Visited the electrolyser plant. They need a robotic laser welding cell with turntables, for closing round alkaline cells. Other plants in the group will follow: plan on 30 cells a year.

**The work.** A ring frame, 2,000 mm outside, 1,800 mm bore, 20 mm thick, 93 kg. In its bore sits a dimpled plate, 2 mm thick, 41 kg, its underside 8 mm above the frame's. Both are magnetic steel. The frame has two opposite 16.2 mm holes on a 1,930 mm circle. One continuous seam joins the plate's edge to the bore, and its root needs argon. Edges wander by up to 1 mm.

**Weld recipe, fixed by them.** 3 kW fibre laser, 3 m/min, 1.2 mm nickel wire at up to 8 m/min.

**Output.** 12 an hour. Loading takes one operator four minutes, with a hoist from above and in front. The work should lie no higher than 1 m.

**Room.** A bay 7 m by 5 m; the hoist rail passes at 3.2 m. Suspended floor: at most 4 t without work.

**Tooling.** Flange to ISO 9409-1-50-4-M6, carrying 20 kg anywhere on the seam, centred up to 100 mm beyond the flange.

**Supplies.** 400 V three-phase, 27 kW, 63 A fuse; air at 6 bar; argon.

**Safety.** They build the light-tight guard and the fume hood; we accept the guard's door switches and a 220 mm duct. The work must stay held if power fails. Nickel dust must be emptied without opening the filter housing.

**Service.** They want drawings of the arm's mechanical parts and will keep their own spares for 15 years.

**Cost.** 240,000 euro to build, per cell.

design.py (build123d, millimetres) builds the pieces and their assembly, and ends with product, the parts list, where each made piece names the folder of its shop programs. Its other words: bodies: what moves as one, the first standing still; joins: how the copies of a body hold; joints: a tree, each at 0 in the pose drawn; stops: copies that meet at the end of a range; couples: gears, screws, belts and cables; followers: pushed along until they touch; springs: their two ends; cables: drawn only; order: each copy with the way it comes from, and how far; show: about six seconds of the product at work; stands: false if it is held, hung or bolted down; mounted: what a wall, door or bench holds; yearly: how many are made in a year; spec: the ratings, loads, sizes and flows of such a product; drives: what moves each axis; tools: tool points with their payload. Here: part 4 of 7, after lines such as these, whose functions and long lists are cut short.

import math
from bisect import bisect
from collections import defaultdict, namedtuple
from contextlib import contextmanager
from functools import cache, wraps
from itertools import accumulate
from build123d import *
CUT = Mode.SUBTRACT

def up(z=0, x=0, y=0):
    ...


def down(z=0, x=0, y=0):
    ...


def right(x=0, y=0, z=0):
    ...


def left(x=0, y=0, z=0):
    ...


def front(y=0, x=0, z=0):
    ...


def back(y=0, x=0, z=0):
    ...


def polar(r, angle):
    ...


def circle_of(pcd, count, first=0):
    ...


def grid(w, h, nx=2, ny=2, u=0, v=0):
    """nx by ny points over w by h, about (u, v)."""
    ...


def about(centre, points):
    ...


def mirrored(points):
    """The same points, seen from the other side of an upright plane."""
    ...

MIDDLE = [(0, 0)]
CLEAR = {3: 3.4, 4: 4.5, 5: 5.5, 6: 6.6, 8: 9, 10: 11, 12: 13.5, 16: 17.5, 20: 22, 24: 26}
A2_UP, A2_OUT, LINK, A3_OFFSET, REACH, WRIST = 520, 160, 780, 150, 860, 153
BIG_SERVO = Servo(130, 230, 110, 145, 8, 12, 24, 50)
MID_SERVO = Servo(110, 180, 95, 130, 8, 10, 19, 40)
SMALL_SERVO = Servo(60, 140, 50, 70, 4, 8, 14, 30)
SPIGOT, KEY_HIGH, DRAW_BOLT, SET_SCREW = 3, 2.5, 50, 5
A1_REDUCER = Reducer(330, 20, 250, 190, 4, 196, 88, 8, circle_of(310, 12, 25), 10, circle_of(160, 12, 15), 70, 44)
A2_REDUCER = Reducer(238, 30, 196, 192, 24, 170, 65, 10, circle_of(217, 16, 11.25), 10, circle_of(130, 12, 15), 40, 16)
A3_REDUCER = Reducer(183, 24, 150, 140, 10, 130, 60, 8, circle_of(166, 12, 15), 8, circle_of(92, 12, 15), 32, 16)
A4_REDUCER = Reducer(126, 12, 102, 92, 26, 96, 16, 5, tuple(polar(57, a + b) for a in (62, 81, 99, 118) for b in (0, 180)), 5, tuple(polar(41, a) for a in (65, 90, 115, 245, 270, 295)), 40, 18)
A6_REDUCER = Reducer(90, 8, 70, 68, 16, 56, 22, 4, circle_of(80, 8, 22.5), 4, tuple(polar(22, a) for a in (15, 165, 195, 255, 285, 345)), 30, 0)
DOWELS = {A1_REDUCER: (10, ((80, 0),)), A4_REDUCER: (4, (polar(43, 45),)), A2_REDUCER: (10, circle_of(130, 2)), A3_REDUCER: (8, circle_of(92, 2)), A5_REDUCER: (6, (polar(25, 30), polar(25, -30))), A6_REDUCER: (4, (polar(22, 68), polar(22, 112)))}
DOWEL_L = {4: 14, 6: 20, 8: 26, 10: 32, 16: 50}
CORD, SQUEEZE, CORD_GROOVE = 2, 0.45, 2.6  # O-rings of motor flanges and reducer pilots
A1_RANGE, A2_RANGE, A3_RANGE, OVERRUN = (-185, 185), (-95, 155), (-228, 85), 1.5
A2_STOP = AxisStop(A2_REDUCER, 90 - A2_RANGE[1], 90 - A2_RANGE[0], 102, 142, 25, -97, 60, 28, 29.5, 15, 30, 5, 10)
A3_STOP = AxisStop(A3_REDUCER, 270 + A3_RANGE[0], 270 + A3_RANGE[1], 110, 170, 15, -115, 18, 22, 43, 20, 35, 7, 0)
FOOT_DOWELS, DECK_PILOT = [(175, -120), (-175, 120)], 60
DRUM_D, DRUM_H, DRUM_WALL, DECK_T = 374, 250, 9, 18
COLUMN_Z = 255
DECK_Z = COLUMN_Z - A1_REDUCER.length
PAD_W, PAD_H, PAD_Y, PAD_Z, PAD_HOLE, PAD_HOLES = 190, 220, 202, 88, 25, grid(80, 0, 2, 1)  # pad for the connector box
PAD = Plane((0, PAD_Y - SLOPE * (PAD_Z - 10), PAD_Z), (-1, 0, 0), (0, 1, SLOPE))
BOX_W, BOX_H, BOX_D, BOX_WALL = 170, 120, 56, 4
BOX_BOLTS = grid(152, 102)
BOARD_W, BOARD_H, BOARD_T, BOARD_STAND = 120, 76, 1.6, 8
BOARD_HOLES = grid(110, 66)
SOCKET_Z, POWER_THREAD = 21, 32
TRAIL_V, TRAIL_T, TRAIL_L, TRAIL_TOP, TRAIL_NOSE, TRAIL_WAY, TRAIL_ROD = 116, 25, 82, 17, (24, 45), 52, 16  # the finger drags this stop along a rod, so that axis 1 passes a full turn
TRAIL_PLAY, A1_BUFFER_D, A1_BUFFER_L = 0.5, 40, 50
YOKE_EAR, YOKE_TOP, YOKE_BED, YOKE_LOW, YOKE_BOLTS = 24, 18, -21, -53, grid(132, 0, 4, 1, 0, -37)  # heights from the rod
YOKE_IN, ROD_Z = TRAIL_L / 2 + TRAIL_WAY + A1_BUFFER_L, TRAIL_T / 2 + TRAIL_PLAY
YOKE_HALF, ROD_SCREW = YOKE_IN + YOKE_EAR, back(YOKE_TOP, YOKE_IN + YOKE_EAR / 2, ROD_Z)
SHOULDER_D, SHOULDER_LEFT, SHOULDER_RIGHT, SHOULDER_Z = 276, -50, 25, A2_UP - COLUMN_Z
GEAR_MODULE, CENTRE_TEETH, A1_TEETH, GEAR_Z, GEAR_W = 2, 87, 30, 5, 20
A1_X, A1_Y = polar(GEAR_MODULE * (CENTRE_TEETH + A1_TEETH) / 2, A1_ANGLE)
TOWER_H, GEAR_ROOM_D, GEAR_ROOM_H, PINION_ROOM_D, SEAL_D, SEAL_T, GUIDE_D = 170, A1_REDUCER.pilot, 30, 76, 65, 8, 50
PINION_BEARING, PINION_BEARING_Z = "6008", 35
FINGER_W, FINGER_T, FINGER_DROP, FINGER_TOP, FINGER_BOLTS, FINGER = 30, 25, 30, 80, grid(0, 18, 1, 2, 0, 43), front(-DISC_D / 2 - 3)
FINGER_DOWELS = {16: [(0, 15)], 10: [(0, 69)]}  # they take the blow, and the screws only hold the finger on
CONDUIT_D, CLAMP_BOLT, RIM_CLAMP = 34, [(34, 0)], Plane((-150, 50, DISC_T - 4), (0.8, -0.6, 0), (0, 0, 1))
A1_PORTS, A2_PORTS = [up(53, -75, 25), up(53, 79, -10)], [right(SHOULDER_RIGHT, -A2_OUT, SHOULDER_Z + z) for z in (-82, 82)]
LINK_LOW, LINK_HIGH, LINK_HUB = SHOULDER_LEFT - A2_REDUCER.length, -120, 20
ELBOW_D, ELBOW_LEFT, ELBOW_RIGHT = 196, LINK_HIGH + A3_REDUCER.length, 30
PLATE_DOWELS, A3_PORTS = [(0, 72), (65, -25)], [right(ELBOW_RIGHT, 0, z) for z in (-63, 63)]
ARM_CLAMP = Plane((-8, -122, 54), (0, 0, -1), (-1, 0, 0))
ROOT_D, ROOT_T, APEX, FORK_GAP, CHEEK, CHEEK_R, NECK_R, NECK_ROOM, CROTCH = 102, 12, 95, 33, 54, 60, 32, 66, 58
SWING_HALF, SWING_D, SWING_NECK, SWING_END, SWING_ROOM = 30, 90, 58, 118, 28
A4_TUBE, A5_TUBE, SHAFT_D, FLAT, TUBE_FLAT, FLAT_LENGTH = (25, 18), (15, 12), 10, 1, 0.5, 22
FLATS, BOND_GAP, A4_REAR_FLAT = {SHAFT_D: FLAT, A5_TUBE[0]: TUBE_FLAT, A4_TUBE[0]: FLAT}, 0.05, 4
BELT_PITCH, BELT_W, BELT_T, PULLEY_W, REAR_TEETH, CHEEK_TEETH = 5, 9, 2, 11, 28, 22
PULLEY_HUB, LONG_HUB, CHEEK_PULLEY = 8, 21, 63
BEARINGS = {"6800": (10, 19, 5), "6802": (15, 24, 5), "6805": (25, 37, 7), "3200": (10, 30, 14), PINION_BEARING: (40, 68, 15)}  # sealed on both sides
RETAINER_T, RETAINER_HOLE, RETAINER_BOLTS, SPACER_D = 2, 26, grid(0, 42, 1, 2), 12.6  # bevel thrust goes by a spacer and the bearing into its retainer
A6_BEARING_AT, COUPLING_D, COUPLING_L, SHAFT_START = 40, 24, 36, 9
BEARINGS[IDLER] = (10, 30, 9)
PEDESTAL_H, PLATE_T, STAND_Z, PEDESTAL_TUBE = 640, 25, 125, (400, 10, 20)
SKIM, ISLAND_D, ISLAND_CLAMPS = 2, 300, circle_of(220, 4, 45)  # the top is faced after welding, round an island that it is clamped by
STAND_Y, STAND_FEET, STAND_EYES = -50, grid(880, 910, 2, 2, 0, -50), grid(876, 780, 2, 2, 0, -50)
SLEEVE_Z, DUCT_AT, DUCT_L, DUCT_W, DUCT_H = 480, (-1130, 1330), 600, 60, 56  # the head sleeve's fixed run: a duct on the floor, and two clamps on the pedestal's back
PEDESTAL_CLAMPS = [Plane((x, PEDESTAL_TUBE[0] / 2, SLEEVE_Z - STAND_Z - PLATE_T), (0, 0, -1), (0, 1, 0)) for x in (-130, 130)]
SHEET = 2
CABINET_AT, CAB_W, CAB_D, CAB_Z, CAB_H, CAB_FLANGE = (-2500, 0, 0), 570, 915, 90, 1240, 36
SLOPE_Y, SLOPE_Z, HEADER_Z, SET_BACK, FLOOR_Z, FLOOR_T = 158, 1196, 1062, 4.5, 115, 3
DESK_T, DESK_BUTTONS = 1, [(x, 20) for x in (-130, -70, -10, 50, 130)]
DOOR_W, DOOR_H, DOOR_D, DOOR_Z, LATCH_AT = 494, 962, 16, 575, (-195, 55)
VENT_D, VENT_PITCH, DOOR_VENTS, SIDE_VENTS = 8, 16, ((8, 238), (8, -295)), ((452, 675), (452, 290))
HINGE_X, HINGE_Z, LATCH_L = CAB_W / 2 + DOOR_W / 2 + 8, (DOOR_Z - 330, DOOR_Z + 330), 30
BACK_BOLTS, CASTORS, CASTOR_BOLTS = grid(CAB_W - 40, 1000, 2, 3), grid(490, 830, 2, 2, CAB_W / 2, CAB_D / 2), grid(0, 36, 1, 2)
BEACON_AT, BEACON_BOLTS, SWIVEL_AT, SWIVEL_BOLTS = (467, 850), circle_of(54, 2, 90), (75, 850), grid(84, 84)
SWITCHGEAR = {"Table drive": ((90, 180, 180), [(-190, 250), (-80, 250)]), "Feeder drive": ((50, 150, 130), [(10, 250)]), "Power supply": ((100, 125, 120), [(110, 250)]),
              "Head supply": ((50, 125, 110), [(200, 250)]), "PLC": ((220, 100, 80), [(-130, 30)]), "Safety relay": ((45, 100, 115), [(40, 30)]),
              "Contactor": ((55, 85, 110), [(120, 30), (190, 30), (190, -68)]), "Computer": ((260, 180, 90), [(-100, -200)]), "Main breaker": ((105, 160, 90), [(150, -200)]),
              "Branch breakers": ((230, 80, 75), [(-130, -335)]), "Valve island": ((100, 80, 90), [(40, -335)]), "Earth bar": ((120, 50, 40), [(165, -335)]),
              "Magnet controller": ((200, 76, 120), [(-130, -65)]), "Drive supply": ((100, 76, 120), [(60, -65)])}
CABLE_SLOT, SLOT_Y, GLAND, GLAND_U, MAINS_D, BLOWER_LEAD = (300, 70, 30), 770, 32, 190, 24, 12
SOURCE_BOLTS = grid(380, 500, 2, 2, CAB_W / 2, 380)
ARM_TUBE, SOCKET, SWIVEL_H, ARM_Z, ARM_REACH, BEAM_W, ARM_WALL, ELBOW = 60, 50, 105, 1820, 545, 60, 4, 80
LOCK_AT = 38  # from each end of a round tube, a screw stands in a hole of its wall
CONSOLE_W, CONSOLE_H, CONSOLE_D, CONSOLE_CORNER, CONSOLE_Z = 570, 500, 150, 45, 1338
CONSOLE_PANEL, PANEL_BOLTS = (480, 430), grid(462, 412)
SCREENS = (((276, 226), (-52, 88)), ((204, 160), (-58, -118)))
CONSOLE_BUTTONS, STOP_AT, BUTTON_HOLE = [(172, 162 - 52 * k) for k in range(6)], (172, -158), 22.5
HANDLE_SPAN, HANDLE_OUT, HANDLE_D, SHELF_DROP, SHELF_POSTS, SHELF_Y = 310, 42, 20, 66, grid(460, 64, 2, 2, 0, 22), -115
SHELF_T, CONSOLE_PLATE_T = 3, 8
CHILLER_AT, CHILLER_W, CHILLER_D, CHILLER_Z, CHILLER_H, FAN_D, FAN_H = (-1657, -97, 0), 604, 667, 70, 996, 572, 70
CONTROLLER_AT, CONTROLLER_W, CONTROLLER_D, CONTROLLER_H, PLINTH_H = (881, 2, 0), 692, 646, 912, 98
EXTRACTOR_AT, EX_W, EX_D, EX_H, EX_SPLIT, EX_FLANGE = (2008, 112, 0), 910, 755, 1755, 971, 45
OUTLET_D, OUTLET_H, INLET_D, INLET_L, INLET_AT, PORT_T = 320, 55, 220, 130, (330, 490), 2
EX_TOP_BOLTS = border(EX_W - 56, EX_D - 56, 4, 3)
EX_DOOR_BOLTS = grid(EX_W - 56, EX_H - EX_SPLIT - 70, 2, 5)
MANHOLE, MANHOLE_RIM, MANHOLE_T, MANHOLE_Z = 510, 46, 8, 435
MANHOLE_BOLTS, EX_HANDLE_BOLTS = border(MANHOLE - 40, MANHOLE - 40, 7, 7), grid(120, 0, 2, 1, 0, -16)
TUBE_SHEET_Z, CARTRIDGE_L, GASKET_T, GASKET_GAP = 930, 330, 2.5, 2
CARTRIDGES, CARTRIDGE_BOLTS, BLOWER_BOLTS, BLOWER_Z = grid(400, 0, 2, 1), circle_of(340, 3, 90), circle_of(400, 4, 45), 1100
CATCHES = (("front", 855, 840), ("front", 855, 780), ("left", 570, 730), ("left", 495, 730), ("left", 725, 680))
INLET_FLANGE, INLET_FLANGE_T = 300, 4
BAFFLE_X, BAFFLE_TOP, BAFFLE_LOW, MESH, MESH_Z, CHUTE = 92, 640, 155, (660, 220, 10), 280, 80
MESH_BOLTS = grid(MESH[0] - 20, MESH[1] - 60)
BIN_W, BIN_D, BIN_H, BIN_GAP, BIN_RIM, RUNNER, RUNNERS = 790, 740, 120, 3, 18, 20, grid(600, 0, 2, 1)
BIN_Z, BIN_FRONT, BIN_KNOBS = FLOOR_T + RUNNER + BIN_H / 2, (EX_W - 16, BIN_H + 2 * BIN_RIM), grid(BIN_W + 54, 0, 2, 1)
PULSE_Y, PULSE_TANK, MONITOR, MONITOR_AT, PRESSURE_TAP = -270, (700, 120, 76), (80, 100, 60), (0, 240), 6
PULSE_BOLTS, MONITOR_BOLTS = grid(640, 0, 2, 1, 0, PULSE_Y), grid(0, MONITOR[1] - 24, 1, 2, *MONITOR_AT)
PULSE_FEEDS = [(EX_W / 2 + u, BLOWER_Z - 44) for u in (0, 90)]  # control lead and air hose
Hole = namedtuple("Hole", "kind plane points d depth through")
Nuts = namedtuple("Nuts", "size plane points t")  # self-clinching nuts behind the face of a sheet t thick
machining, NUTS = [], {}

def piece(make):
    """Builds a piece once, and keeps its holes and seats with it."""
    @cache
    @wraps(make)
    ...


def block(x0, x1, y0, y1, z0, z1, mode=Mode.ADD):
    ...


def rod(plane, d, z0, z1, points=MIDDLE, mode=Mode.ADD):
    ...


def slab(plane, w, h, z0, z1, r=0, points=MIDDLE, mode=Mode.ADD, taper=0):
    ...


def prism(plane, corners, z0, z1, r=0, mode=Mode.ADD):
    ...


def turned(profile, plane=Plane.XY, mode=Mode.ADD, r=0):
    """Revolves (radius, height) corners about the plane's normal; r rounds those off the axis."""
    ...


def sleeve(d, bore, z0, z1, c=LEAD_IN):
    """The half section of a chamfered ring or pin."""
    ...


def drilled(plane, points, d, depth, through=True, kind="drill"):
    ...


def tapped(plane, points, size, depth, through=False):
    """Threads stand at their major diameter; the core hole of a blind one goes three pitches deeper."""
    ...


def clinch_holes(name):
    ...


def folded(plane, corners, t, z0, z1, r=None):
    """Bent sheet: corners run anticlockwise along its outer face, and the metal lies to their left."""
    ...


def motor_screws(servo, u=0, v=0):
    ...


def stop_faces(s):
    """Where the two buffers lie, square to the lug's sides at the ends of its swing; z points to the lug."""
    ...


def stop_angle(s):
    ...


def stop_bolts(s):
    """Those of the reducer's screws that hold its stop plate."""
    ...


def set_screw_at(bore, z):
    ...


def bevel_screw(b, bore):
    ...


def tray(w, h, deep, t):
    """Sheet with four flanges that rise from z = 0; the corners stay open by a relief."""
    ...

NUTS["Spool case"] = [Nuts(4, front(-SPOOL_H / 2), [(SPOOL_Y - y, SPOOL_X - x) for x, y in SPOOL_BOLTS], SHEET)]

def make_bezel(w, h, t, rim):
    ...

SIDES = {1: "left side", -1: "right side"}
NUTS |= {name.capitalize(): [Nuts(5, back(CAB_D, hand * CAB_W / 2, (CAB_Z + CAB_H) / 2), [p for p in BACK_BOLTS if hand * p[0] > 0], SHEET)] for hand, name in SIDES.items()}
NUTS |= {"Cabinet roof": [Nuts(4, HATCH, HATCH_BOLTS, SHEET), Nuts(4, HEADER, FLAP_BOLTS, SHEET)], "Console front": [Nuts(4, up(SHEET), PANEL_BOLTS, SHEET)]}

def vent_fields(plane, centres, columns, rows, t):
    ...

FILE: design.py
@piece
def make_isolator_handle():
    """It works the main breaker from outside, and takes a padlock."""
    (w, _, _), ((u, _),) = SWITCHGEAR["Main breaker"]
    with BuildPart() as handle:
        slab(up(), 66, 66, 0, 8, 6)
        rod(up(), 54, 8, 16)
        slab(up(), 16, 62, 16, 36, 5)
        rod(right(0, 20, 27), 8, -9, 9, mode=CUT)
        rod(up(), 22, -14, 0)
        slab(up(), 8, 8, u + w / 2 - CAB_W / 2, -14)
        machining.append(Hole("stud", up(), MIDDLE, 22, 14, False))
    return handle.part


@piece
def make_desk_plate():
    with BuildPart() as plate:
        slab(up(), 430, 100, 0, DESK_T, 5, [(0, 16)])
        drilled(up(DESK_T), DESK_BUTTONS, BUTTON_HOLE, DESK_T)
    return plate.part


@piece
def make_door():
    """Its face lies on z = 0 and looks toward -z."""
    with BuildPart() as door:
        tray(DOOR_W, DOOR_H, DOOR_D, SHEET)
        drilled(up(SHEET), mirrored([LATCH_AT]), BUTTON_HOLE, SHEET)
        vent_fields(up(SHEET), mirrored(DOOR_VENTS), 21, 11, SHEET)
    return door.part


@piece
def make_latch():
    with BuildPart() as latch:
        rod(up(), 26, 0, 3)
        rod(up(), 22, -14, 0)
        rod(up(), 12.06, -14, 3, mode=CUT)
        machining.append(Hole("stud", up(), MIDDLE, 22, 14, False))
    return latch.part


@piece
def make_latch_handle():
    with BuildPart() as handle:
        slab(up(), 26, 92, 3.05, 12, 6)
        slab(up(), 2, 9, 6, 12, points=[(0, 30)], mode=CUT)  # keyhole
        rod(up(), 12, -15, 4)
        rod(up(), 16, -LATCH_L, -14.05)
        slab(up(), 8, 8, -LATCH_L - 1.8, -LATCH_L)
        tapped(down(-LATCH_L - 1.8), MIDDLE, 6, 13)
    return handle.part


@piece
def make_hinge_half(on_door):
    """A weld-on hinge about z: the lower half stands on the cabinet's flange and carries the pin."""
    with BuildPart() as half:
        if on_door:
            block(-8, 0, 3, 11, 0, 40)
            rod(up(), 14, 0, 40)
            rod(up(), 8.06, 0, 32, mode=CUT)
        else:
            block(-3, 5, 0, DOOR_D, -40, 0)
            rod(up(), 14, -40, 0)
            rod(up(), 8, 0, 30)
    return half.part


@piece
def make_latch_tongue():
    """Cranked, so that its end lies behind the cabinet's flange; the crank is bent to set the door's play."""
    rise = LATCH_L - DOOR_D - SHEET - 0.1
    with BuildPart() as tongue:
        folded(front(), [(-72, rise - SHEET), (-38, rise - SHEET), (-22, -SHEET), (12, -SHEET)], SHEET, -10, 10)
        slab(up(), 8.2, 8.2, -SHEET, 0, mode=CUT)
    return tongue.part


@piece
def make_grip(span, high, d):
    with BuildPart() as grip:
        rod(up(), d, 0, high - d / 2, grid(span, 0, 2, 1))
        slab(up(), span + d + 8, d + 2, high - d * 0.6, high, d / 2)
        tapped(down(), grid(span, 0, 2, 1), 4, 7)
    return grip.part


@piece
def make_castor():
    """A levelling castor: the pad is screwed down beside the wheel, and anchored against the console's overhang."""
    top = FLOOR_Z - FLOOR_T
    with BuildPart() as castor:
        slab(up(), 60, 56, top - 16, top, 6)
        turned([(0, 0), (48, 0), (50, 12), (40, 26), (14, 34), (14, 52), (24, 56), (24, top - 16), (0, top - 16)])
        rod(up(), CLEAR[8], 0, 40, circle_of(74, 2, 90), CUT)  # for floor anchors
        rod(up(), 16, 16, 40, circle_of(74, 2, 90), CUT)
        tapped(up(top), [(v, u) for u, v in CASTOR_BOLTS], 6, 11)
    return castor.part


@piece
def make_module(w, h, d):
    with BuildPart() as module:
        slab(up(), w, h, 0, d, 2)
        for v in (-0.38 * h, 0.38 * h):
            slab(up(), w - 10, 0.1 * h, d - 12, d, points=[(0, v)], mode=CUT)
        tapped(down(), grid(0, h - 24, 1, 2), 4, 10)
    return module.part


@piece
def make_laser_source():
    with BuildPart() as source:
        slab(up(), 448, 600, 0, 177, 3, [(CAB_W / 2, 380)])
        block(CAB_W / 2 - 241, CAB_W / 2 + 241, 77, 81, 0, 177)
        tapped(down(), [(x, -y) for x, y in SOURCE_BOLTS], 6, 12)
    return source.part


@piece
def make_beacon_stem():
    with BuildPart() as stem:
        turned([(5, -6), (6.8, -6), (6.8, 0), (38, 0), (38, 14), (24, 34), (14, 66), (9, 70), (9, 228), (31, 232), (31, 252), (5, 252)])
        tapped(down(), BEACON_BOLTS, 4, 9)
    return stem.part


# ================================================================ swing arm and console
@piece
def make_swivel_foot():
    with BuildPart() as foot:
        slab(up(), 112, 112, 0, 16, 10)
        rod(up(), 84, 16, 44)
        rod(up(), 44, 0, 44, mode=CUT)
        turned(swivel_shape(0.05), mode=CUT)
        tapped(down(), SWIVEL_BOLTS, 8, 16, through=True)
    return foot.part


def swivel_shape(play):
    return [(22, 20 - play), (36 + play, 20 - play), (36 + play, 30 + play), (30 + play, 30 + play), (30 + play, 45), (22, 45)]


def socket_screw(z):
    return back(ELBOW / 2, 0, z)


@piece
def make_swivel_socket():
    with BuildPart() as socket:
        turned(swivel_shape(0))
        turned(sleeve(ELBOW, 44, 44.5, SWIVEL_H, 2))
        rod(up(), ARM_TUBE + 0.2, SWIVEL_H - SOCKET, SWIVEL_H, mode=CUT)
        tapped(socket_screw(SWIVEL_H - SOCKET), [(0, SOCKET / 2), (0, LOCK_AT)], 8, 10, through=True)
    return socket.part


@piece
def make_elbow():
    """The beam leaves toward +x, the round tube downward; the origin is where their axes meet."""
    with BuildPart() as elbow:
        prism(front(), [(-ELBOW / 2, -ELBOW / 2 - 30), (ELBOW / 2, -ELBOW / 2 - 30), (ELBOW / 2, -ELBOW / 2), (135, -ELBOW / 2), (135, ELBOW / 2), (-ELBOW / 2, ELBOW / 2)], -ELBOW / 2, ELBOW / 2)
        fillet(elbow.edges().filter_by(Axis.Y).group_by(Axis.X)[0].sort_by(Axis.Z)[-1], 30)
        rod(up(), ARM_TUBE + 0.2, -70, SOCKET - 70, mode=CUT)
        slab(right(), BEAM_W + 0.2, BEAM_W + 0.2, 135 - SOCKET, 135, 6, mode=CUT)
        rod(up(), 44, -30, 22, mode=CUT)
        rod(right(), 44, 0, 100, mode=CUT)
        tapped(socket_screw(SOCKET - 70), [(0, -SOCKET / 2), (0, -LOCK_AT)], 8, 10, through=True)
        tapped(back(ELBOW / 2, 135 - SOCKET / 2), MIDDLE, 8, 10, through=True)
    return elbow.part


@piece
def make_arm_tube(length):
    with BuildPart() as tube:
        rod(up(), ARM_TUBE, 0, length)
        rod(up(), ARM_TUBE - 2 * ARM_WALL, 0, length, mode=CUT)
        for side in (back(ARM_TUBE / 2, 0, LOCK_AT), front(-ARM_TUBE / 2, 0, length - LOCK_AT)):
            drilled(side, MIDDLE, 8.5, ARM_WALL + 0.5, kind="jig")
    return tube.part


def console_outline():
    w, h, c = CONSOLE_W / 2, CONSOLE_H / 2, CONSOLE_CORNER
    return [(w, 0), (w, h - c), (w - c, h), (c - w, h), (-w, h - c), (-w, 0)]


@piece
def make_console_shell(upper):
    """Half of the console's rim; z runs toward the front."""
    top = back(CONSOLE_H / 2)
    with BuildPart() as shell:
        folded(up(), console_outline(), SHEET, SHEET - CONSOLE_D / 2, CONSOLE_D / 2 - SHEET, 6)
        for side in (right(CONSOLE_W / 2, HANDLE_SPAN / 2), left(-CONSOLE_W / 2, HANDLE_SPAN / 2)):
            drilled(side, [(0, 40)], CLEAR[6], SHEET)
        if upper:
            drilled(top, MIDDLE, 44, SHEET)
            drilled(top, SWIVEL_BOLTS, CLEAR[8], SHEET)
            drilled(top, [(-195, 0)], 16, SHEET)
        else:
            drilled(top, SHELF_POSTS, CLEAR[6], SHEET)
    return shell.part


@piece
def make_console_face(window):
    corners = console_outline()[1:-1]
    with BuildPart() as face:
        prism(up(), corners + [(-u, -v) for u, v in corners], 0, SHEET, 8)
        if window:
            slab(up(), CONSOLE_PANEL[0] - 36, CONSOLE_PANEL[1] - 12, 0, SHEET, 6, mode=CUT)
            clinch_holes("Console front")
    return face.part


@piece
def make_console_plate():
    """Welded between front and back, under the swivel."""
    with BuildPart() as plate:
        slab(up(), 200, CONSOLE_D - 2 * SHEET, 0, CONSOLE_PLATE_T, 3)
        drilled(up(CONSOLE_PLATE_T), MIDDLE, 44, CONSOLE_PLATE_T)
        drilled(up(CONSOLE_PLATE_T), SWIVEL_BOLTS, CLEAR[8], CONSOLE_PLATE_T)
    return plate.part


def screen_bolts(size, at):
    return grid(size[0] - 14, size[1] - 14, 2, 2, *at)


@piece
def make_console_panel():
    with BuildPart() as panel:
        slab(up(), *CONSOLE_PANEL, 0, SHEET, 4)
        for (w, h), at in SCREENS:
            slab(up(), w - 29, h - 29, 0, SHEET, 2, [at], CUT)
            drilled(up(SHEET), screen_bolts((w, h), at), CLEAR[4], SHEET)
        drilled(up(SHEET), CONSOLE_BUTTONS + [STOP_AT], BUTTON_HOLE, SHEET)
        drilled(up(SHEET), PANEL_BOLTS, CLEAR[4], SHEET)
    return panel.part


@piece
def make_monitor(w, h):
    with BuildPart() as monitor:
        add(make_bezel(w, h, 12, 16))
        slab(up(), w - 30, h - 30, -40, 0, 2)
        tapped(down(), screen_bolts((w, h), (0, 0)), 4, 7)
    return monitor.part


@piece
def make_handle_end():
    """It stands on z = 0, and its tube leaves toward +y."""
    with BuildPart() as end:
        rod(up(), 30, 0, HANDLE_OUT)
        with Locations((0, 0, HANDLE_OUT)):
            Sphere(15.5)
        rod(back(0, 0, HANDLE_OUT), 30, 0, 34)
        rod(back(0, 0, HANDLE_OUT), HANDLE_D, 12, 34, mode=CUT)
        tapped(down(), MIDDLE, 6, 14)
    return end.part


SHELF_POST = sleeve(20, 0, 0, SHELF_DROP)


@piece
def make_shelf_post():
    with BuildPart() as post:
        turned(SHELF_POST)
        tapped(down(), MIDDLE, 6, 14)
        tapped(up(SHELF_DROP), MIDDLE, 6, 14)
    return post.part


KEYBOARD_AT, KEYBOARD_BOLTS = (-20, SHELF_Y + 15), grid(260, 0, 2, 1)


@piece
def make_shelf():
    with BuildPart() as shelf:
        folded(right(), [(SHELF_Y + 142, -18), (SHELF_Y + 142, 0), (SHELF_Y - 142, 0), (SHELF_Y - 142, -18)], SHELF_T, -252, 252)
        drilled(up(), [(u, -v) for u, v in SHELF_POSTS], CLEAR[6], SHELF_T)
        drilled(up(), about(KEYBOARD_AT, KEYBOARD_BOLTS), CLEAR[4], SHELF_T)
    return shelf.part


@piece
def make_keyboard():
    with BuildPart() as keyboard:
        slab(up(), 320, 180, 0, 12, 6)
        slab(up(), 17, 17, 12, 14, points=grid(280, 80, 15, 5, 0, 36))
        slab(up(), 80, 50, 11, 12, 4, [(0, -52)], CUT)
        tapped(down(), KEYBOARD_BOLTS, 4, 7)
    return keyboard.part


# ================================================================ chiller and arm controller, bought complete
CHILLER_FAN = (CHILLER_W / 2, CHILLER_D / 2)
CHILLER_PORTS = grid(360, 0, 7, 1)  # flow and return for source, head and tables, and the supply
CHILLER_REAR, ALARM_AT = back(CHILLER_D, CHILLER_W / 2, 200), (0, 130)


@piece
def make_chiller_case():
    with BuildPart() as case:
        block(0, CHILLER_W, 0, CHILLER_D, CHILLER_Z, CHILLER_H)
        fillet(case.edges().filter_by(Axis.Z), 10)
        block(3, CHILLER_W - 3, 3, CHILLER_D - 3, CHILLER_Z + 3, CHILLER_H - 3, CUT)
        rod(up(CHILLER_H, *CHILLER_FAN), FAN_D - 20, -4, 1, mode=CUT)
        block(-1, 4, 40, CHILLER_D - 36, 140, 740, CUT)
        for z in (645, CHILLER_H - 22):  # seams of the front panels
            block(14, CHILLER_W - 14, -1, 2, z - 5, z + 5, CUT)
        rod(CHILLER_REAR, 24, -4, 1, CHILLER_PORTS, CUT)
        rod(CHILLER_REAR, 22, -4, 1, [ALARM_AT], CUT)
    return case.part


@piece
def make_flow_switch():
    """In a loop's return, behind the chiller's wall."""
    with BuildPart() as switch:
        turned([(8, -56), (12, -56), (12, 0), (16, 0), (16, 8), (8, 8)])
        slab(up(), 26, 34, -48, -20, 3, [(0, 27)])
    return switch.part


@piece
def make_chiller_grille():
    with BuildPart() as grille:
        block(0, 3, 40, CHILLER_D - 36, 140, 740)
        slab(left(0, CHILLER_D / 2 + 2, 440), 550, 8, -3, 0, points=grid(0, 560, 1, 29), mode=CUT)
    return grille.part


@piece
def make_fan_guard():
    with BuildPart() as guard:
        rod(up(), FAN_D, 0, FAN_H)
        rod(up(), FAN_D - 8, 0, FAN_H, mode=CUT)
        rod(up(), 104, -40, FAN_H + 14)
        for r in range(76, FAN_D // 2 - 10, 22):
            turned([(r, FAN_H), (r + 4, FAN_H), (r + 4, FAN_H + 4), (r, FAN_H + 4)])
        with PolarLocations(FAN_D / 4 + 20, 8, 5):
            with Locations((0, 0, FAN_H)):
                Box(FAN_D / 2 - 36, 8, 12)
        with PolarLocations(FAN_D / 2 + 4, 4, 50):
            with Locations((0, 0, FAN_H / 2)):
                Box(14, 26, FAN_H)
    return guard.part


@piece
def make_fan_wheel():
    with BuildPart() as wheel:
        turned(sleeve(130, 104, -30, 40))
        for k in range(5):
            prism(Plane((0, 0, 8), (*polar(1, 72 * k), 0), Vector(*polar(0.3, 72 * k + 90), 1)), [(56, -24), (250, -84), (266, 0), (250, 84), (56, 24)], 0, 3)
        rod(up(), 104, -40, 50, mode=CUT)
    return wheel.part


@piece
def make_controller_case():
    w, d = CONTROLLER_W, CONTROLLER_D
    with BuildPart() as case:
        prism(right(), [(0, PLINTH_H), (d, PLINTH_H), (d, 455), (d - 90, 510), (d - 90, CONTROLLER_H), (0, CONTROLLER_H)], 0, w)
        block(3, w - 3, 3, d - 93, PLINTH_H + 3, CONTROLLER_H - 3, CUT)
        slab(back(d - 90, w / 2, 870), 420, 8, -4, 1, points=grid(0, 32, 1, 3), mode=CUT)  # air outlet
        block(138, 144, -1, 2, PLINTH_H, CONTROLLER_H, CUT)
        block(6, 132, -1, 2, 250, CONTROLLER_H - 14, CUT)
        for x in (0, w - 6):  # lifting rails
            prism(right(x), [(14, CONTROLLER_H), (450, CONTROLLER_H), (440, CONTROLLER_H + 44), (40, CONTROLLER_H + 44)], 0, 6)
        rod(right(0, 0, CONTROLLER_H + 24), 22, -1, w + 1, [(80, 0), (400, 0)], CUT)
    return case.part


@piece
def make_controller_plinth():
    with BuildPart() as plinth:
        block(0, CONTROLLER_W, 0, CONTROLLER_D, 0, PLINTH_H)
        block(6, CONTROLLER_W - 6, 6, CONTROLLER_D - 6, 0, PLINTH_H - 4, CUT)
        slab(right(0, 0, 50), 92, 52, -1, CONTROLLER_W + 1, 4, [(135, 0), (495, 0)], CUT)
        slab(front(0, 0, 50), 60, 52, -7, 1, 4, [(44, 0), (CONTROLLER_W - 44, 0)], CUT)
    return plinth.part


# ================================================================ fume extractor
BLOWER_FEED = (EX_W / 2, BLOWER_Z + 380)


def catch_plane(side, u, z):
    return front(0, u, z) if side == "front" else left(0, u, z)


EX_DOOR = front(SHEET, EX_W / 2, (EX_SPLIT + EX_H) / 2)
NUTS |= {f"Extractor {name}": [Nuts(5, EX_DOOR, [p for p in EX_DOOR_BOLTS if hand * p[0] < 0], SHEET), Nuts(6, front(SHEET, EX_W / 2, BIN_Z), [p for p in BIN_KNOBS if hand * p[0] < 0], SHEET)]
         for hand, name in SIDES.items()}
MESH_AT = right(BAFFLE_X, 0, MESH_Z)
NUTS["Spark baffle"] = [Nuts(5, MESH_AT, MESH_BOLTS, SHEET)]
NUTS["Extractor left side"].append(Nuts(4, left(), [(-u, z) for _, u, z in CATCHES[2:]], SHEET))
NUTS |= {"Extractor front": [Nuts(5, up(SHEET, EX_W / 2, MANHOLE_Z), MANHOLE_BOLTS, SHEET), Nuts(4, up(SHEET), [(u, z) for _, u, z in CATCHES[:2]], SHEET)],
         "Tube sheet": [Nuts(6, down(), [(u, -v) for at in CARTRIDGES for u, v in about(at, CARTRIDGE_BOLTS)], FLOOR_T)], "Blower deck": [Nuts(6, up(FLOOR_T), BLOWER_BOLTS, FLOOR_T)],
         "Lid frame": [Nuts(5, up(FLOOR_T), EX_TOP_BOLTS, FLOOR_T)], "Door rail": [Nuts(5, up(SHEET), grid(430, 0, 3, 1), SHEET)]}


@piece
def make_extractor_side(hand):
    """hand is 1 for the left side and -1 for the right."""
    x, corners = (1 - hand) / 2 * EX_W, [(EX_FLANGE, EX_D - SHEET), (0, EX_D - SHEET), (0, SHEET), (EX_FLANGE, SHEET)]
    with BuildPart() as side:
        folded(up(), [(x + hand * u, v) for u, v in corners][::hand], SHEET, 0, EX_H - SHEET)
        clinch_holes(f"Extractor {SIDES[hand]}")
        if hand > 0:
            drilled(left(0, *INLET_AT), MIDDLE, INLET_D - 2 * PORT_T, SHEET)
    return side.part


@piece
def make_extractor_wall(is_front):
    high = EX_SPLIT - 2 if is_front else EX_H - SHEET
    with BuildPart() as wall:
        block(4, EX_W - 4, 0, high, 0, SHEET)
        if is_front:
            slab(up(0, EX_W / 2, MANHOLE_Z), MANHOLE - 2 * MANHOLE_RIM, MANHOLE - 2 * MANHOLE_RIM, 0, SHEET, 10, mode=CUT)
            slab(up(0, EX_W / 2, BIN_Z), BIN_W + 2 * BIN_GAP, BIN_H + 2 * BIN_GAP, 0, SHEET, 2, mode=CUT)
            drilled(up(SHEET, EX_W / 2, BIN_Z), BIN_KNOBS, CLEAR[6], SHEET)
            clinch_holes("Extractor front")
        else:
            drilled(up(SHEET), [BLOWER_FEED, *PULSE_FEEDS], GLAND + 0.5, SHEET)
    return wall.part


@piece
def make_extractor_deck(kind):
    """The floor, the tube sheet, the blower's deck and the frame under the lid lie between the sides' flanges; the first three reach on to both walls, so that no air passes the filters by."""
    with BuildPart() as deck:
        slab(up(), EX_W - 2 * SHEET, EX_D - 4 * SHEET, 0, FLOOR_T, 4)
        if kind != "frame":
            slab(up(), EX_W - 2 * EX_FLANGE - 1, EX_D - 2 * SHEET, 0, FLOOR_T)
        clinch_holes({"tube sheet": "Tube sheet", "blower": "Blower deck", "frame": "Lid frame"}.get(kind))
        if kind == "tube sheet":
            drilled(up(FLOOR_T), CARTRIDGES, 210, FLOOR_T)
            for points, d in ((PULSE_BOLTS, CLEAR[6]), (MONITOR_BOLTS, CLEAR[4]), ([MONITOR_AT], PRESSURE_TAP)):
                drilled(up(FLOOR_T), points, d, FLOOR_T)
        elif kind == "blower":
            drilled(up(FLOOR_T), MIDDLE, 260, FLOOR_T)
        elif kind == "frame":
            slab(up(), EX_W - 100, EX_D - 100, 0, FLOOR_T, 10, mode=CUT)
    return deck.part


@piece
def make_extractor_lid():
    with BuildPart() as lid:
        slab(up(), EX_W + 8, EX_D + 8, 0, SHEET, 4)
        drilled(up(SHEET), MIDDLE, OUTLET_D - 2 * PORT_T, SHEET)
        drilled(up(SHEET), EX_TOP_BOLTS, CLEAR[5], SHEET)
    return lid.part


@piece
def make_door_rail():
    """Welded behind the upper and the lower edge of the door."""
    with BuildPart() as rail:
        slab(up(), EX_W - 2 * EX_FLANGE - 2, 64, 0, SHEET, points=[(0, -12)])
        clinch_holes("Door rail")
    return rail.part


@piece
def make_manhole_frame(t):
    with BuildPart() as frame:
        slab(up(), MANHOLE, MANHOLE, 0, t, 6)
        slab(up(), MANHOLE - 2 * MANHOLE_RIM, MANHOLE - 2 * MANHOLE_RIM, 0, t, 6, mode=CUT)
        drilled(up(t), MANHOLE_BOLTS, CLEAR[5], t)
    return frame.part


@piece
def make_inlet_flange():
    with BuildPart() as flange:
        slab(up(), INLET_FLANGE, INLET_FLANGE, 0, INLET_FLANGE_T, 6)
        drilled(up(INLET_FLANGE_T), MIDDLE, INLET_D + 1, INLET_FLANGE_T)
    return flange.part


EX_INSIDE = EX_D / 2 - 4 * SHEET  # half the length of what is welded along a side


@piece
def make_spark_baffle():
    with BuildPart() as baffle:
        folded(front(), [(BAFFLE_X, BAFFLE_LOW), (BAFFLE_X, BAFFLE_TOP - 50), (2 * SHEET, BAFFLE_TOP), (2 * SHEET, BAFFLE_TOP + 28)], SHEET, -EX_INSIDE, EX_INSIDE)
        block(BAFFLE_X - SHEET, BAFFLE_X, SHEET + 0.5 - EX_D / 2, EX_D / 2 - SHEET - 0.5, BAFFLE_LOW, BAFFLE_TOP - 60)
        slab(MESH_AT, MESH[0] - 44, MESH[1] - 24, -SHEET, 0, 6, mode=CUT)
        clinch_holes("Spark baffle")
    return baffle.part


@piece
def make_spark_mesh():
    w, h, t = MESH
    with BuildPart() as mesh:
        slab(up(), w, h, 0, t, 3)
        slab(up(), w - 44, 10, 0, t, points=grid(0, h - 36, 1, 14), mode=CUT)
        drilled(up(t), MESH_BOLTS, CLEAR[5], t)
    return mesh.part


@piece
def make_dust_chute():
    """Its upper edge lies on a side, at x = 0."""
    with BuildPart() as chute:
        folded(front(), [(CHUTE, BAFFLE_LOW), (SHEET, BAFFLE_LOW + CHUTE), (SHEET, BAFFLE_LOW + CHUTE + 25)], SHEET, -EX_INSIDE, EX_INSIDE)
    return chute.part


@piece
def make_dust_drawer():
    """It takes a flame-retardant liner, which is tied shut over the nickel dust."""
    with BuildPart() as drawer:
        tray(BIN_W, BIN_D, BIN_H, SHEET)
    return drawer.part


@piece
def make_drawer_front():
    with BuildPart() as plate:
        slab(up(), *BIN_FRONT, 0, FLOOR_T, 6)
        drilled(up(FLOOR_T), BIN_KNOBS, CLEAR[6], FLOOR_T)
    return plate.part


@piece
def make_drawer_gasket():
    with BuildPart() as gasket:
        slab(up(), *BIN_FRONT, 0, GASKET_T, 6)
        slab(up(), BIN_W + 2 * BIN_GAP, BIN_H + 2 * BIN_GAP, 0, GASKET_T, 2, mode=CUT)
        drilled(up(GASKET_T), BIN_KNOBS, CLEAR[6], GASKET_T)
    return gasket.part


@piece
def make_star_knob():  # DIN 6336, M6
    with BuildPart() as knob:
        turned([(0, -16), (3, -16), (3, 0), (7, 0), (7, 10), (16, 13), (16, 20), (0, 21)])
        rod(up(), 10, 8, 22, circle_of(36, 7), CUT)
        machining.append(Hole("stud", up(), MIDDLE, 6, 16, False))
    return knob.part


@piece
def make_pulse_cleaner():
    """An air tank with a diaphragm valve and a blow pipe for each cartridge; it stands on the tube sheet."""
    w, d, h = PULSE_TANK
    with BuildPart() as cleaner:
        slab(right(0, PULSE_Y, h / 2), d, h, -w / 2, w / 2, 20)
        slab(right(0, PULSE_Y, h / 2), d - 6, h - 6, 50 - w / 2, w / 2 - 50, 17, mode=CUT)
        for x, y in CARTRIDGES:
            slab(up(0, x, PULSE_Y + d / 2 + 28), 70, 60, 20, h, 8)
            rod(back(0, x, h - 20), 27, PULSE_Y + d / 2 + 50, y + 20)
            rod(up(0, x, y), 18, 24, h - 20)
            rod(up(0, x, y), 10, 24, h - 20, mode=CUT)
            rod(back(0, x, h - 20), 21, PULSE_Y + d / 2 + 50, y + 17, mode=CUT)
        tapped(down(), [(x, -y) for x, y in PULSE_BOLTS], 6, 12)
    return cleaner.part


@piece
def make_catch():
    with BuildPart() as catch:
        slab(up(), 52, 22, 0, 3, 4)
        slab(up(), 16, 18, 3, 20, 3, grid(34, 0, 2, 1))
        drilled(up(3), MIDDLE, CLEAR[4], 3)
    return catch.part


@piece
def make_cartridge():
    with BuildPart() as cartridge:
        turned([(104, 0), (185, 0), (185, -4), (150, -4), (150, -CARTRIDGE_L), (0, -CARTRIDGE_L), (0, 10 - CARTRIDGE_L), (104, 10 - CARTRIDGE_L)])
        drilled(up(), CARTRIDGE_BOLTS, CLEAR[6], 4)
    return cartridge.part


@piece
def make_blower():
    with BuildPart() as blower:
        turned([(128, 0), (215, 0), (215, 6), (185, 6), (185, 190), (95, 190), (95, 470), (0, 470), (0, 184), (179, 184), (179, 6), (128, 6)])
        slab(right(0, 0, 95), 160, 140, 100, 200, mode=CUT)
        drilled(up(6), BLOWER_BOLTS, CLEAR[6], 6)
    return blower.part


# ================================================================ where each copy stands, what it moves with, and the order of assembly
at, bodies, pieces, steps, frames = defaultdict(list), {"frame": []}, {}, [[]], [("frame", Location())]
joins, joints, couples, drives, stops, followers, mounted, plugs, studs = [], [], [], [], [], [], [], {}, {}
TURN = Rot(0, 0, 180)


def located(where):
    return frames[-1][1] * (where.location if isinstance(where, Plane) else where)


def point(*xyz):
    return [round(v, 3) for v in located(Pos(*xyz)).position]


def way(*xyz):
    return [round(v, 5) for v in located(Pos(*xyz)).position - frames[-1][1].position]


@contextmanager
def on(where=Plane.XY, body=None):
    """What follows is measured from this place, and moves with this body."""
    frames.append((body or frames[-1][0], located(where)))
    yield
    frames.pop()


def place(name, where=Plane.XY, body=None):
    at[name].append(located(where))
    bodies.setdefault(body or frames[-1][0], []).append(copy := f"{name}-{len(at[name])}")
    return copy


def put(copies, *moves):
    """One step; the moves lead from its place outward, and a number is a move along z."""
    path = [way(*move) if isinstance(move, tuple) else way(0, 0, move) for move in moves]
    travel = math.hypot(*path[0]) if path else 0
    how = {"path": path} if len(path) > 1 else {"from": [v / travel for v in path[0]], "travel": round(travel, 1)} if path else {}
    steps[-1].append({"put": list(copies), **(how if steps[-1] else {})})
    return copies


def fit(name, where=Plane.XY, *moves, body=None):
    with on(where, body):
        return put([place(name)], *moves or [60])[0]


@contextmanager
def group(name, *moves):
    """What follows is built aside, and then put in as one."""
    steps.append([])
    yield
    built = steps.pop()
    steps[-1].append({"group": name, "steps": built})
    put(["@" + name], *moves)


def join(kind, copy, *others):
    joins.extend([copy, other, kind] for other in others)


def screw_name(size, length, kind="Screw"):
    name = f"{kind} M{size}x{length}"
    pieces[name] = {"bought": {"Screw": "ISO4762", "Button screw": "ISO7380", "Set screw": "ISO4026"}[kind] + f" M{size}x{length}", "finish": "blackened steel" if kind != "Button screw" else "zinc steel"}
    return name


def screws(size, length, plane, points=MIDDLE, kind="Screw", travel=0, path=()):
    """The heads bear on the plane."""
    with on(plane):
        return put([place(screw_name(size, length, kind), Pos(u, v)) for u, v in points], *path or [travel or length + 10])


def buttons(size, length, plane, points):
    return screws(size, length, plane, points, "Button screw")


def set_screw(plane, size=4, length=SET_SCREW):
    return screws(size, length, plane, kind="Set screw")[0]


def nutted(name, where=Plane.XY, *moves, way_out=()):
    """A sheet, with its nuts pressed in first."""
    with on(where), group(f"{name} {len(at[name]) + 1}", *moves or [60]):
        sheet = fit(name)
        for nuts in NUTS[name]:
            with on(nuts.plane.location * down(-nuts.t).location):
                join("press", sheet, *put([place(f"Clinch nut M{nuts.size}", Pos(u, -v)) for u, v in nuts.points], 10, *way_out))
    return sheet


def dowels(r, output, face, travel):
    """Driven through the link into the reducer's output."""
    d, points = DOWELS[r]
    with on(face):
        join("press", output, *put([place(f"Dowel {d}", Pos(u, v, -DOWEL_L[d] / 2)) for u, v in points], travel))


def pins(d, plane, points, in_piece, travel=30):
    """Dowels that stand half out of a face."""
    with on(plane):
        join("press", in_piece, *put([place(f"Dowel {d}", Pos(u, v, -DOWEL_L[d] / 2)) for u, v in points], travel))


def grease_ports(planes):
    for name, plane in zip(("Grease plug", "Grease nipple"), planes[::-1]):
        fit(name, plane, 20)


def earth_stud(name, plane, on_piece, *moves):
    join("weld", fit("Earth stud", plane, *moves or [20]), on_piece)
    studs[name] = frames[-1][0], located(plane)


def hinge(name, parent, where=Plane.XY, moves=None, **words):
    with on(where):
        joints.append({"name": name, "type": "hinge", "on": parent, "moves": moves or name, "at": point(0, 0, 0), "axis": way(0, 0, 1), **words})


def couple(follows, drive, between, **words):
    couples.append({"follows": follows, "drive": drive, "between": list(between), **words})


def bearing(size, where, inner, outer, *moves):
    with on(where):
        return put([place(f"Bearing {size} inner ring", body=inner), place(f"Bearing {size} outer ring", body=outer)], *moves)


def panel_devices(names, plane, points, t, path=(-60,)):
    with on(plane):
        copies = put([place(name, Pos(u, v)) for name, (u, v) in zip(names, points)], 70)
        put([place("Panel nut", Pos(u, v, -t - 5)) for u, v in points], *path)
    return copies


SERVOS = {BIG_SERVO: "Large", MID_SERVO: "Medium", SMALL_SERVO: "Small"}


def servo(s, rotor, turn=0, travel=80):
    """A servo whose flange lies on the plane z = 0, with its plugs turned by that angle."""
    case, size = Rot(0, 0, turn), SERVOS[s]
    plugs[rotor] = [located(case * right(s.square * 2 / 3, v, -0.8 * s.length).location) for v in (-s.square / 6, s.square / 6)]
    parts = [place(f"{size} servo", case), place(f"{size} rotor", body=rotor), place(f"{size} brake"), place(f"{size} resolver")]
    if s is not SMALL_SERVO:
        parts.append(place(f"{size} O-ring", up(SQUEEZE - CORD / 2)))
    return put(parts, -travel)[:2]


def servo_screws(s, length, extra=0):
    screws(s.screw, length, down(-s.flange - extra), motor_screws(s))


SEALED = {"A2": A2_REDUCER, "A3": A3_REDUCER, "A4": A4_REDUCER, "A6": A6_REDUCER}  # the other flanges are bedded in liquid gasket


def reducer(axis, case, output, inner, feed, travel):
    parts = [place(f"{axis} reducer", body=case), place(f"{axis} reducer output", body=output), place(f"{axis} {inner}", body=feed)]
    if axis in SEALED:
        parts.append(place(f"{axis} O-ring", up(-SEALED[axis].pilot_length / 2), case))
    return put(parts, travel)[:3]


def spacer(z0, z1, body, travel=-40, bore=SHAFT_D):
    """A ground sleeve on a bevel's shaft, which sets the mesh."""
    name = f"Spacer {bore}x{z1 - z0}"
    pieces[name] = {"bought": f"ground spacer sleeve {bore} x {bore + SPACER_D - SHAFT_D:g} x {z1 - z0}", "grams": round(0.036 * bore * (z1 - z0), 1), "finish": "steel", "material": "steel"}
    fit(name, up(z0), travel, body=body)


def drive(joint, motor, rated, peak, speed, **words):
    drives.append({"joint": joint, "by": list(motor), "rated": rated, "peak": peak, "speed": speed, "brake": True, **words})


shafts = {}  # of the wrist's drive train, by their bodies


def fit_shaft(name, where, body, *moves):
    shafts[body] = fit(name, where, *moves, body=body)
    return shafts[body]


def pulley(name, hub, bore, plane, body, travel, turn=-90):
    """Its set screw points along the plane's y, or with no turn along -x."""
    with on(plane.location * Rot(0, 0, turn), body):
        copy = put([place(name)], travel)[0]
        if bore != A5_TUBE[0]:
            set_screw(set_screw_at(bore, 4 - hub).offset(-FLATS.get(bore, 0)))
    if bore in FLATS:
        join("glue", copy, shafts[body])
    return copy


def belt(name, where, body):
    steps[-1].append({"put": [copy := place(name, where, body)], "in_place": "wound"})
    return copy


def bevel(name, b, bore, where, body, travel):
    with on(where, body):
        copy = put([place(name)], travel)[0]
        if bore != A5_TUBE[0]:
            set_screw(bevel_screw(b, bore).offset(-FLATS[bore]))
    join("glue", copy, shafts[body])
    return copy


# ---------------------------------------------------------------- pedestal
BASE, COLUMN = Pos(0, 0, PEDESTAL_H), Pos(0, 0, PEDESTAL_H + COLUMN_Z)
AXIS_2 = Pos(0, -A2_OUT, PEDESTAL_H + A2_UP)
AXIS_3 = AXIS_2 * Pos(0, 0, LINK)
FOREARM = AXIS_3 * Pos(0, 0, A3_OFFSET)
CENTRE = FOREARM * Pos(0, -REACH)
TOOL = CENTRE * Pos(0, -WRIST)

def build_pedestal():
    with group("pedestal", 100):
        foot = fit("Pedestal foot", up(STAND_Z))
        column = fit("Pedestal column", up(STAND_Z + PLATE_T))
        top = fit("Pedestal top", up(PEDESTAL_H + SKIM - PLATE_T))
        join("weld", column, foot, top)
        earth_stud("pedestal", back(PEDESTAL_TUBE[0] / 2, 100, 220), column)
        pins(10, up(PEDESTAL_H), FOOT_DOWELS, top)
        mounted.extend(put([place("Machine foot", Pos(*p)) for p in STAND_FEET], -60))
    for plane in PEDESTAL_CLAMPS:
        with on(Pos(0, 0, STAND_Z + PLATE_T) * plane.location):
            fit("Sleeve clamp")
            screws(6, 16, up(6), CLAMP_BOLT)
    with on(Pos(*DUCT_AT)):
        mounted.extend(put([place("Floor duct"), *(place("Sleeve clamp", Pos(*p) * Rot(0, 0, 90)) for p in grid(DUCT_L + 50, 0, 2, 1))], 80))


# ---------------------------------------------------------------- arm
A1_RATIO, A2_RATIO, A3_RATIO, A4_RATIO, A5_RATIO, A6_RATIO = 36.75, 156, 146, 80, 80, 50
A2_GAP, A3_GAP = SHOULDER_RIGHT - SHOULDER_LEFT, ELBOW_RIGHT - ELBOW_LEFT
RIM_CLAMP_H, ARM_CLAMP_H = 30, 26


def build_axis_1():
    with on(BASE):
        base = fit("Base")
        with on(PAD):
            join("press", base, *put([place(name, Pos(*p)) for name, p in zip(("Lead grommet", "Harness grommet"), PAD_HOLES)], 30))
        with on(PAD.location * Pos(0, TRAIL_V)):
            with group("A1 stop", 60):
                yoke = fit("Stop yoke")
                buffers = put([place("A1 buffer", end) for end in (left(YOKE_IN, 0, ROD_Z), right(-YOKE_IN, 0, ROD_Z))], 60)
                join("glue", yoke, *buffers)
                trailing = fit("Trailing stop", up(TRAIL_PLAY), body="trailing stop")
                fit("Stop rod", right(0, 0, ROD_Z), 2 * YOKE_HALF + 10)
                set_screw(ROD_SCREW, 8, 10)
            screws(12, 40, up(TRAIL_T), YOKE_BOLTS)
            joints.append({"name": "trailing stop", "type": "slide", "on": "frame", "moves": "trailing stop", "at": point(0, 0, ROD_Z), "axis": way(1, 0, 0), "range": [-TRAIL_WAY, TRAIL_WAY]})
    stops.extend({"joint": "trailing stop", "at": end, "between": [trailing, buffer]} for end, buffer in zip((TRAIL_WAY, -TRAIL_WAY), buffers))
    with on(COLUMN, "column"):
        with group("column", 160):
            column = fit("Column")
            join("press", fit("A1 seal", up(GEAR_ROOM_H), -60), column)
            with on(down()):
                case, output, gear = reducer("A1", "column", "frame", "centre gear", "A1 gear", 80)
                screws(A1_REDUCER.screw, 35, up(A1_REDUCER.flange), A1_REDUCER.bolts)
        with on(body="frame"):
            dowels(A1_REDUCER, output, down(DECK_Z - COLUMN_Z), 200)
            screws(A1_REDUCER.out_screw, 35, down(DECK_Z - DECK_T - COLUMN_Z), A1_REDUCER.out_bolts, travel=160)
        with on(down(TOWER_H, A1_X, A1_Y)):
            with group("A1 motor", -200):
                motor = servo(BIG_SERVO, "A1 rotor", -90)
                with on(down(TOWER_H)), group("A1 pinion", -70):
                    pinion = fit("A1 pinion", body="A1 rotor")
                    inner, outer = bearing(PINION_BEARING, up(PINION_BEARING_Z), "A1 rotor", "column", 140)
                join("press", inner, pinion)
                join("press", outer, column)
                with on(body="A1 rotor"):
                    screws(8, DRAW_BOLT, up(BIG_SERVO.shaft_length + DRAW_BOLT - 15), travel=150)
            servo_screws(BIG_SERVO, 30)
        for d, points in FINGER_DOWELS.items():
            pins(d, FINGER, points, column, 60)
        followers.append({"joint": "trailing stop", "between": [trailing, fit("Stop finger", FINGER)], "pushed": True})
        screws(10, 40, FINGER.offset(FINGER_T), FINGER_BOLTS)
        grease_ports(A1_PORTS)
        grease_ports(A2_PORTS)
        fit("Tall conduit clamp", RIM_CLAMP)
        screws(6, 16, RIM_CLAMP.offset(6), CLAMP_BOLT)
        hinge("A1", "frame", moves="column", range=list(A1_RANGE))
        hinge("A1 gear", "column")
        hinge("A1 rotor", "column", up(0, A1_X, A1_Y))
    couple("A1 gear", "A1", (gear, case), ratio=A1_RATIO, unit=True)
    couple("A1 rotor", "A1 gear", (pinion, gear), ratio=-CENTRE_TEETH / A1_TEETH)
    drive("A1", motor, 860, 2450, 200)


def build_connector_box():
    with on(BASE * PAD.location):
        with group("connector box", 80):
            box = fit("Connector box")
            with on(down(BOX_D - BOX_WALL - BOARD_STAND)):
                join("press", box, *put([place("Insert", Pos(*p)) for p in BOARD_HOLES], 60))
                fit("Resolver board")
                screws(3, 5, up(BOARD_T), BOARD_HOLES)
            for name, nut, side, back_off in (("Motor socket", "Gland nut", right(BOX_W / 2, 0, SOCKET_Z), -18), ("Data socket", "Panel nut", left(-BOX_W / 2, 0, SOCKET_Z), -28)):
                fit(name, side)
                fit(nut, side.offset(-BOX_WALL - 5), back_off, (0, -60, 0))
        screws(5, 20, up(12), BOX_BOLTS, travel=70)


def cycloidal_drive(axis, stop, s, gap, body, output, bolt, motor_bolt):
    """The reducer bears on the plane z = 0, and its motor on the far side of the housing."""
    rotor, r = f"{axis} rotor", stop.reducer
    parts = reducer(axis, body, output, "input gear", rotor, 120)
    screws(r.screw, bolt, up(r.flange), [p for p in r.bolts if p not in stop_bolts(stop)])
    with on(up(r.flange)):
        with group(f"{axis} stop", 60):
            join("weld", fit(f"{axis} stop plate", Rot(0, 0, stop_angle(stop))), backing := fit(f"{axis} stop block", up(stop.plate)))
        screws(r.screw, bolt + stop.plate - stop.sunk, up(stop.plate - stop.sunk), stop_bolts(stop))
        join("glue", backing, *put([place(f"{axis} buffer", face) for face in stop_faces(stop)], 60))
    with on(up(-gap)):
        motor = servo(s, rotor, 180)
        servo_screws(s, motor_bolt)
        with on(body=rotor):
            screws(s.shaft // 3, DRAW_BOLT, up(s.shaft_length + DRAW_BOLT - 15), travel=140)
    join("press", fit("Sealing cap", up(r.length), 30, body=output), parts[1])
    hinge(rotor, body)
    return parts, motor


def build_axis_2():
    with on(AXIS_2, "column"):
        with on(left(SHOULDER_LEFT)):
            (_, output, gear), motor = cycloidal_drive("A2", A2_STOP, BIG_SERVO, A2_GAP, "column", "link", 50, 25)
        with on(body="link"):
            fit("Link arm", Plane.XY, (-80, 0, 0))
            dowels(A2_REDUCER, output, left(LINK_LOW), 140)
            screws(A2_REDUCER.out_screw, 40, left(LINK_LOW - LINK_HUB), A2_REDUCER.out_bolts, travel=110)
        hinge("A2", "column", right(), "link", range=list(A2_RANGE))
    couple("A2 rotor", "A2", (gear, output), ratio=A2_RATIO, unit=True)
    drive("A2", motor, 1260, 3700, 175)


def build_axis_3():
    with on(AXIS_3, "arm"):
        with group("elbow", (80, 0, 0)):
            housing = fit("Arm housing")
            grease_ports(A3_PORTS)
            fit("Low conduit clamp", ARM_CLAMP)
            screws(6, 20, ARM_CLAMP.offset(6), CLAMP_BOLT)
            with on(left(ELBOW_LEFT)):
                (case, output, gear), motor = cycloidal_drive("A3", A3_STOP, MID_SERVO, A3_GAP, "arm", "link", 40, 25)
        with on(body="link"):
            dowels(A3_REDUCER, output, left(LINK_HIGH), 140)
            screws(A3_REDUCER.out_screw, 35, left(LINK_HIGH - LINK_HUB), A3_REDUCER.out_bolts, travel=110)
        hinge("A3", "link", right(), "arm", range=list(A3_RANGE))
    couple("A3 rotor", "A3", (gear, case), ratio=A3_RATIO, unit=True)
    drive("A3", motor, 590, 1500, 190)
    return housing


CROSS_L, A6_INPUT_L = CHEEK_PULLEY + PULLEY_HUB + PULLEY_W - 1 - SHAFT_START, SWING_END + 7 - SHAFT_START
CHEEK_FACE = CHEEK_PULLEY + PULLEY_W
RING_WIDE = BEARINGS["3200"][2]


def retainer():
    fit("Retainer", up(CHEEK))
    screws(4, 8, up(CHEEK + RETAINER_T), RETAINER_BOLTS)
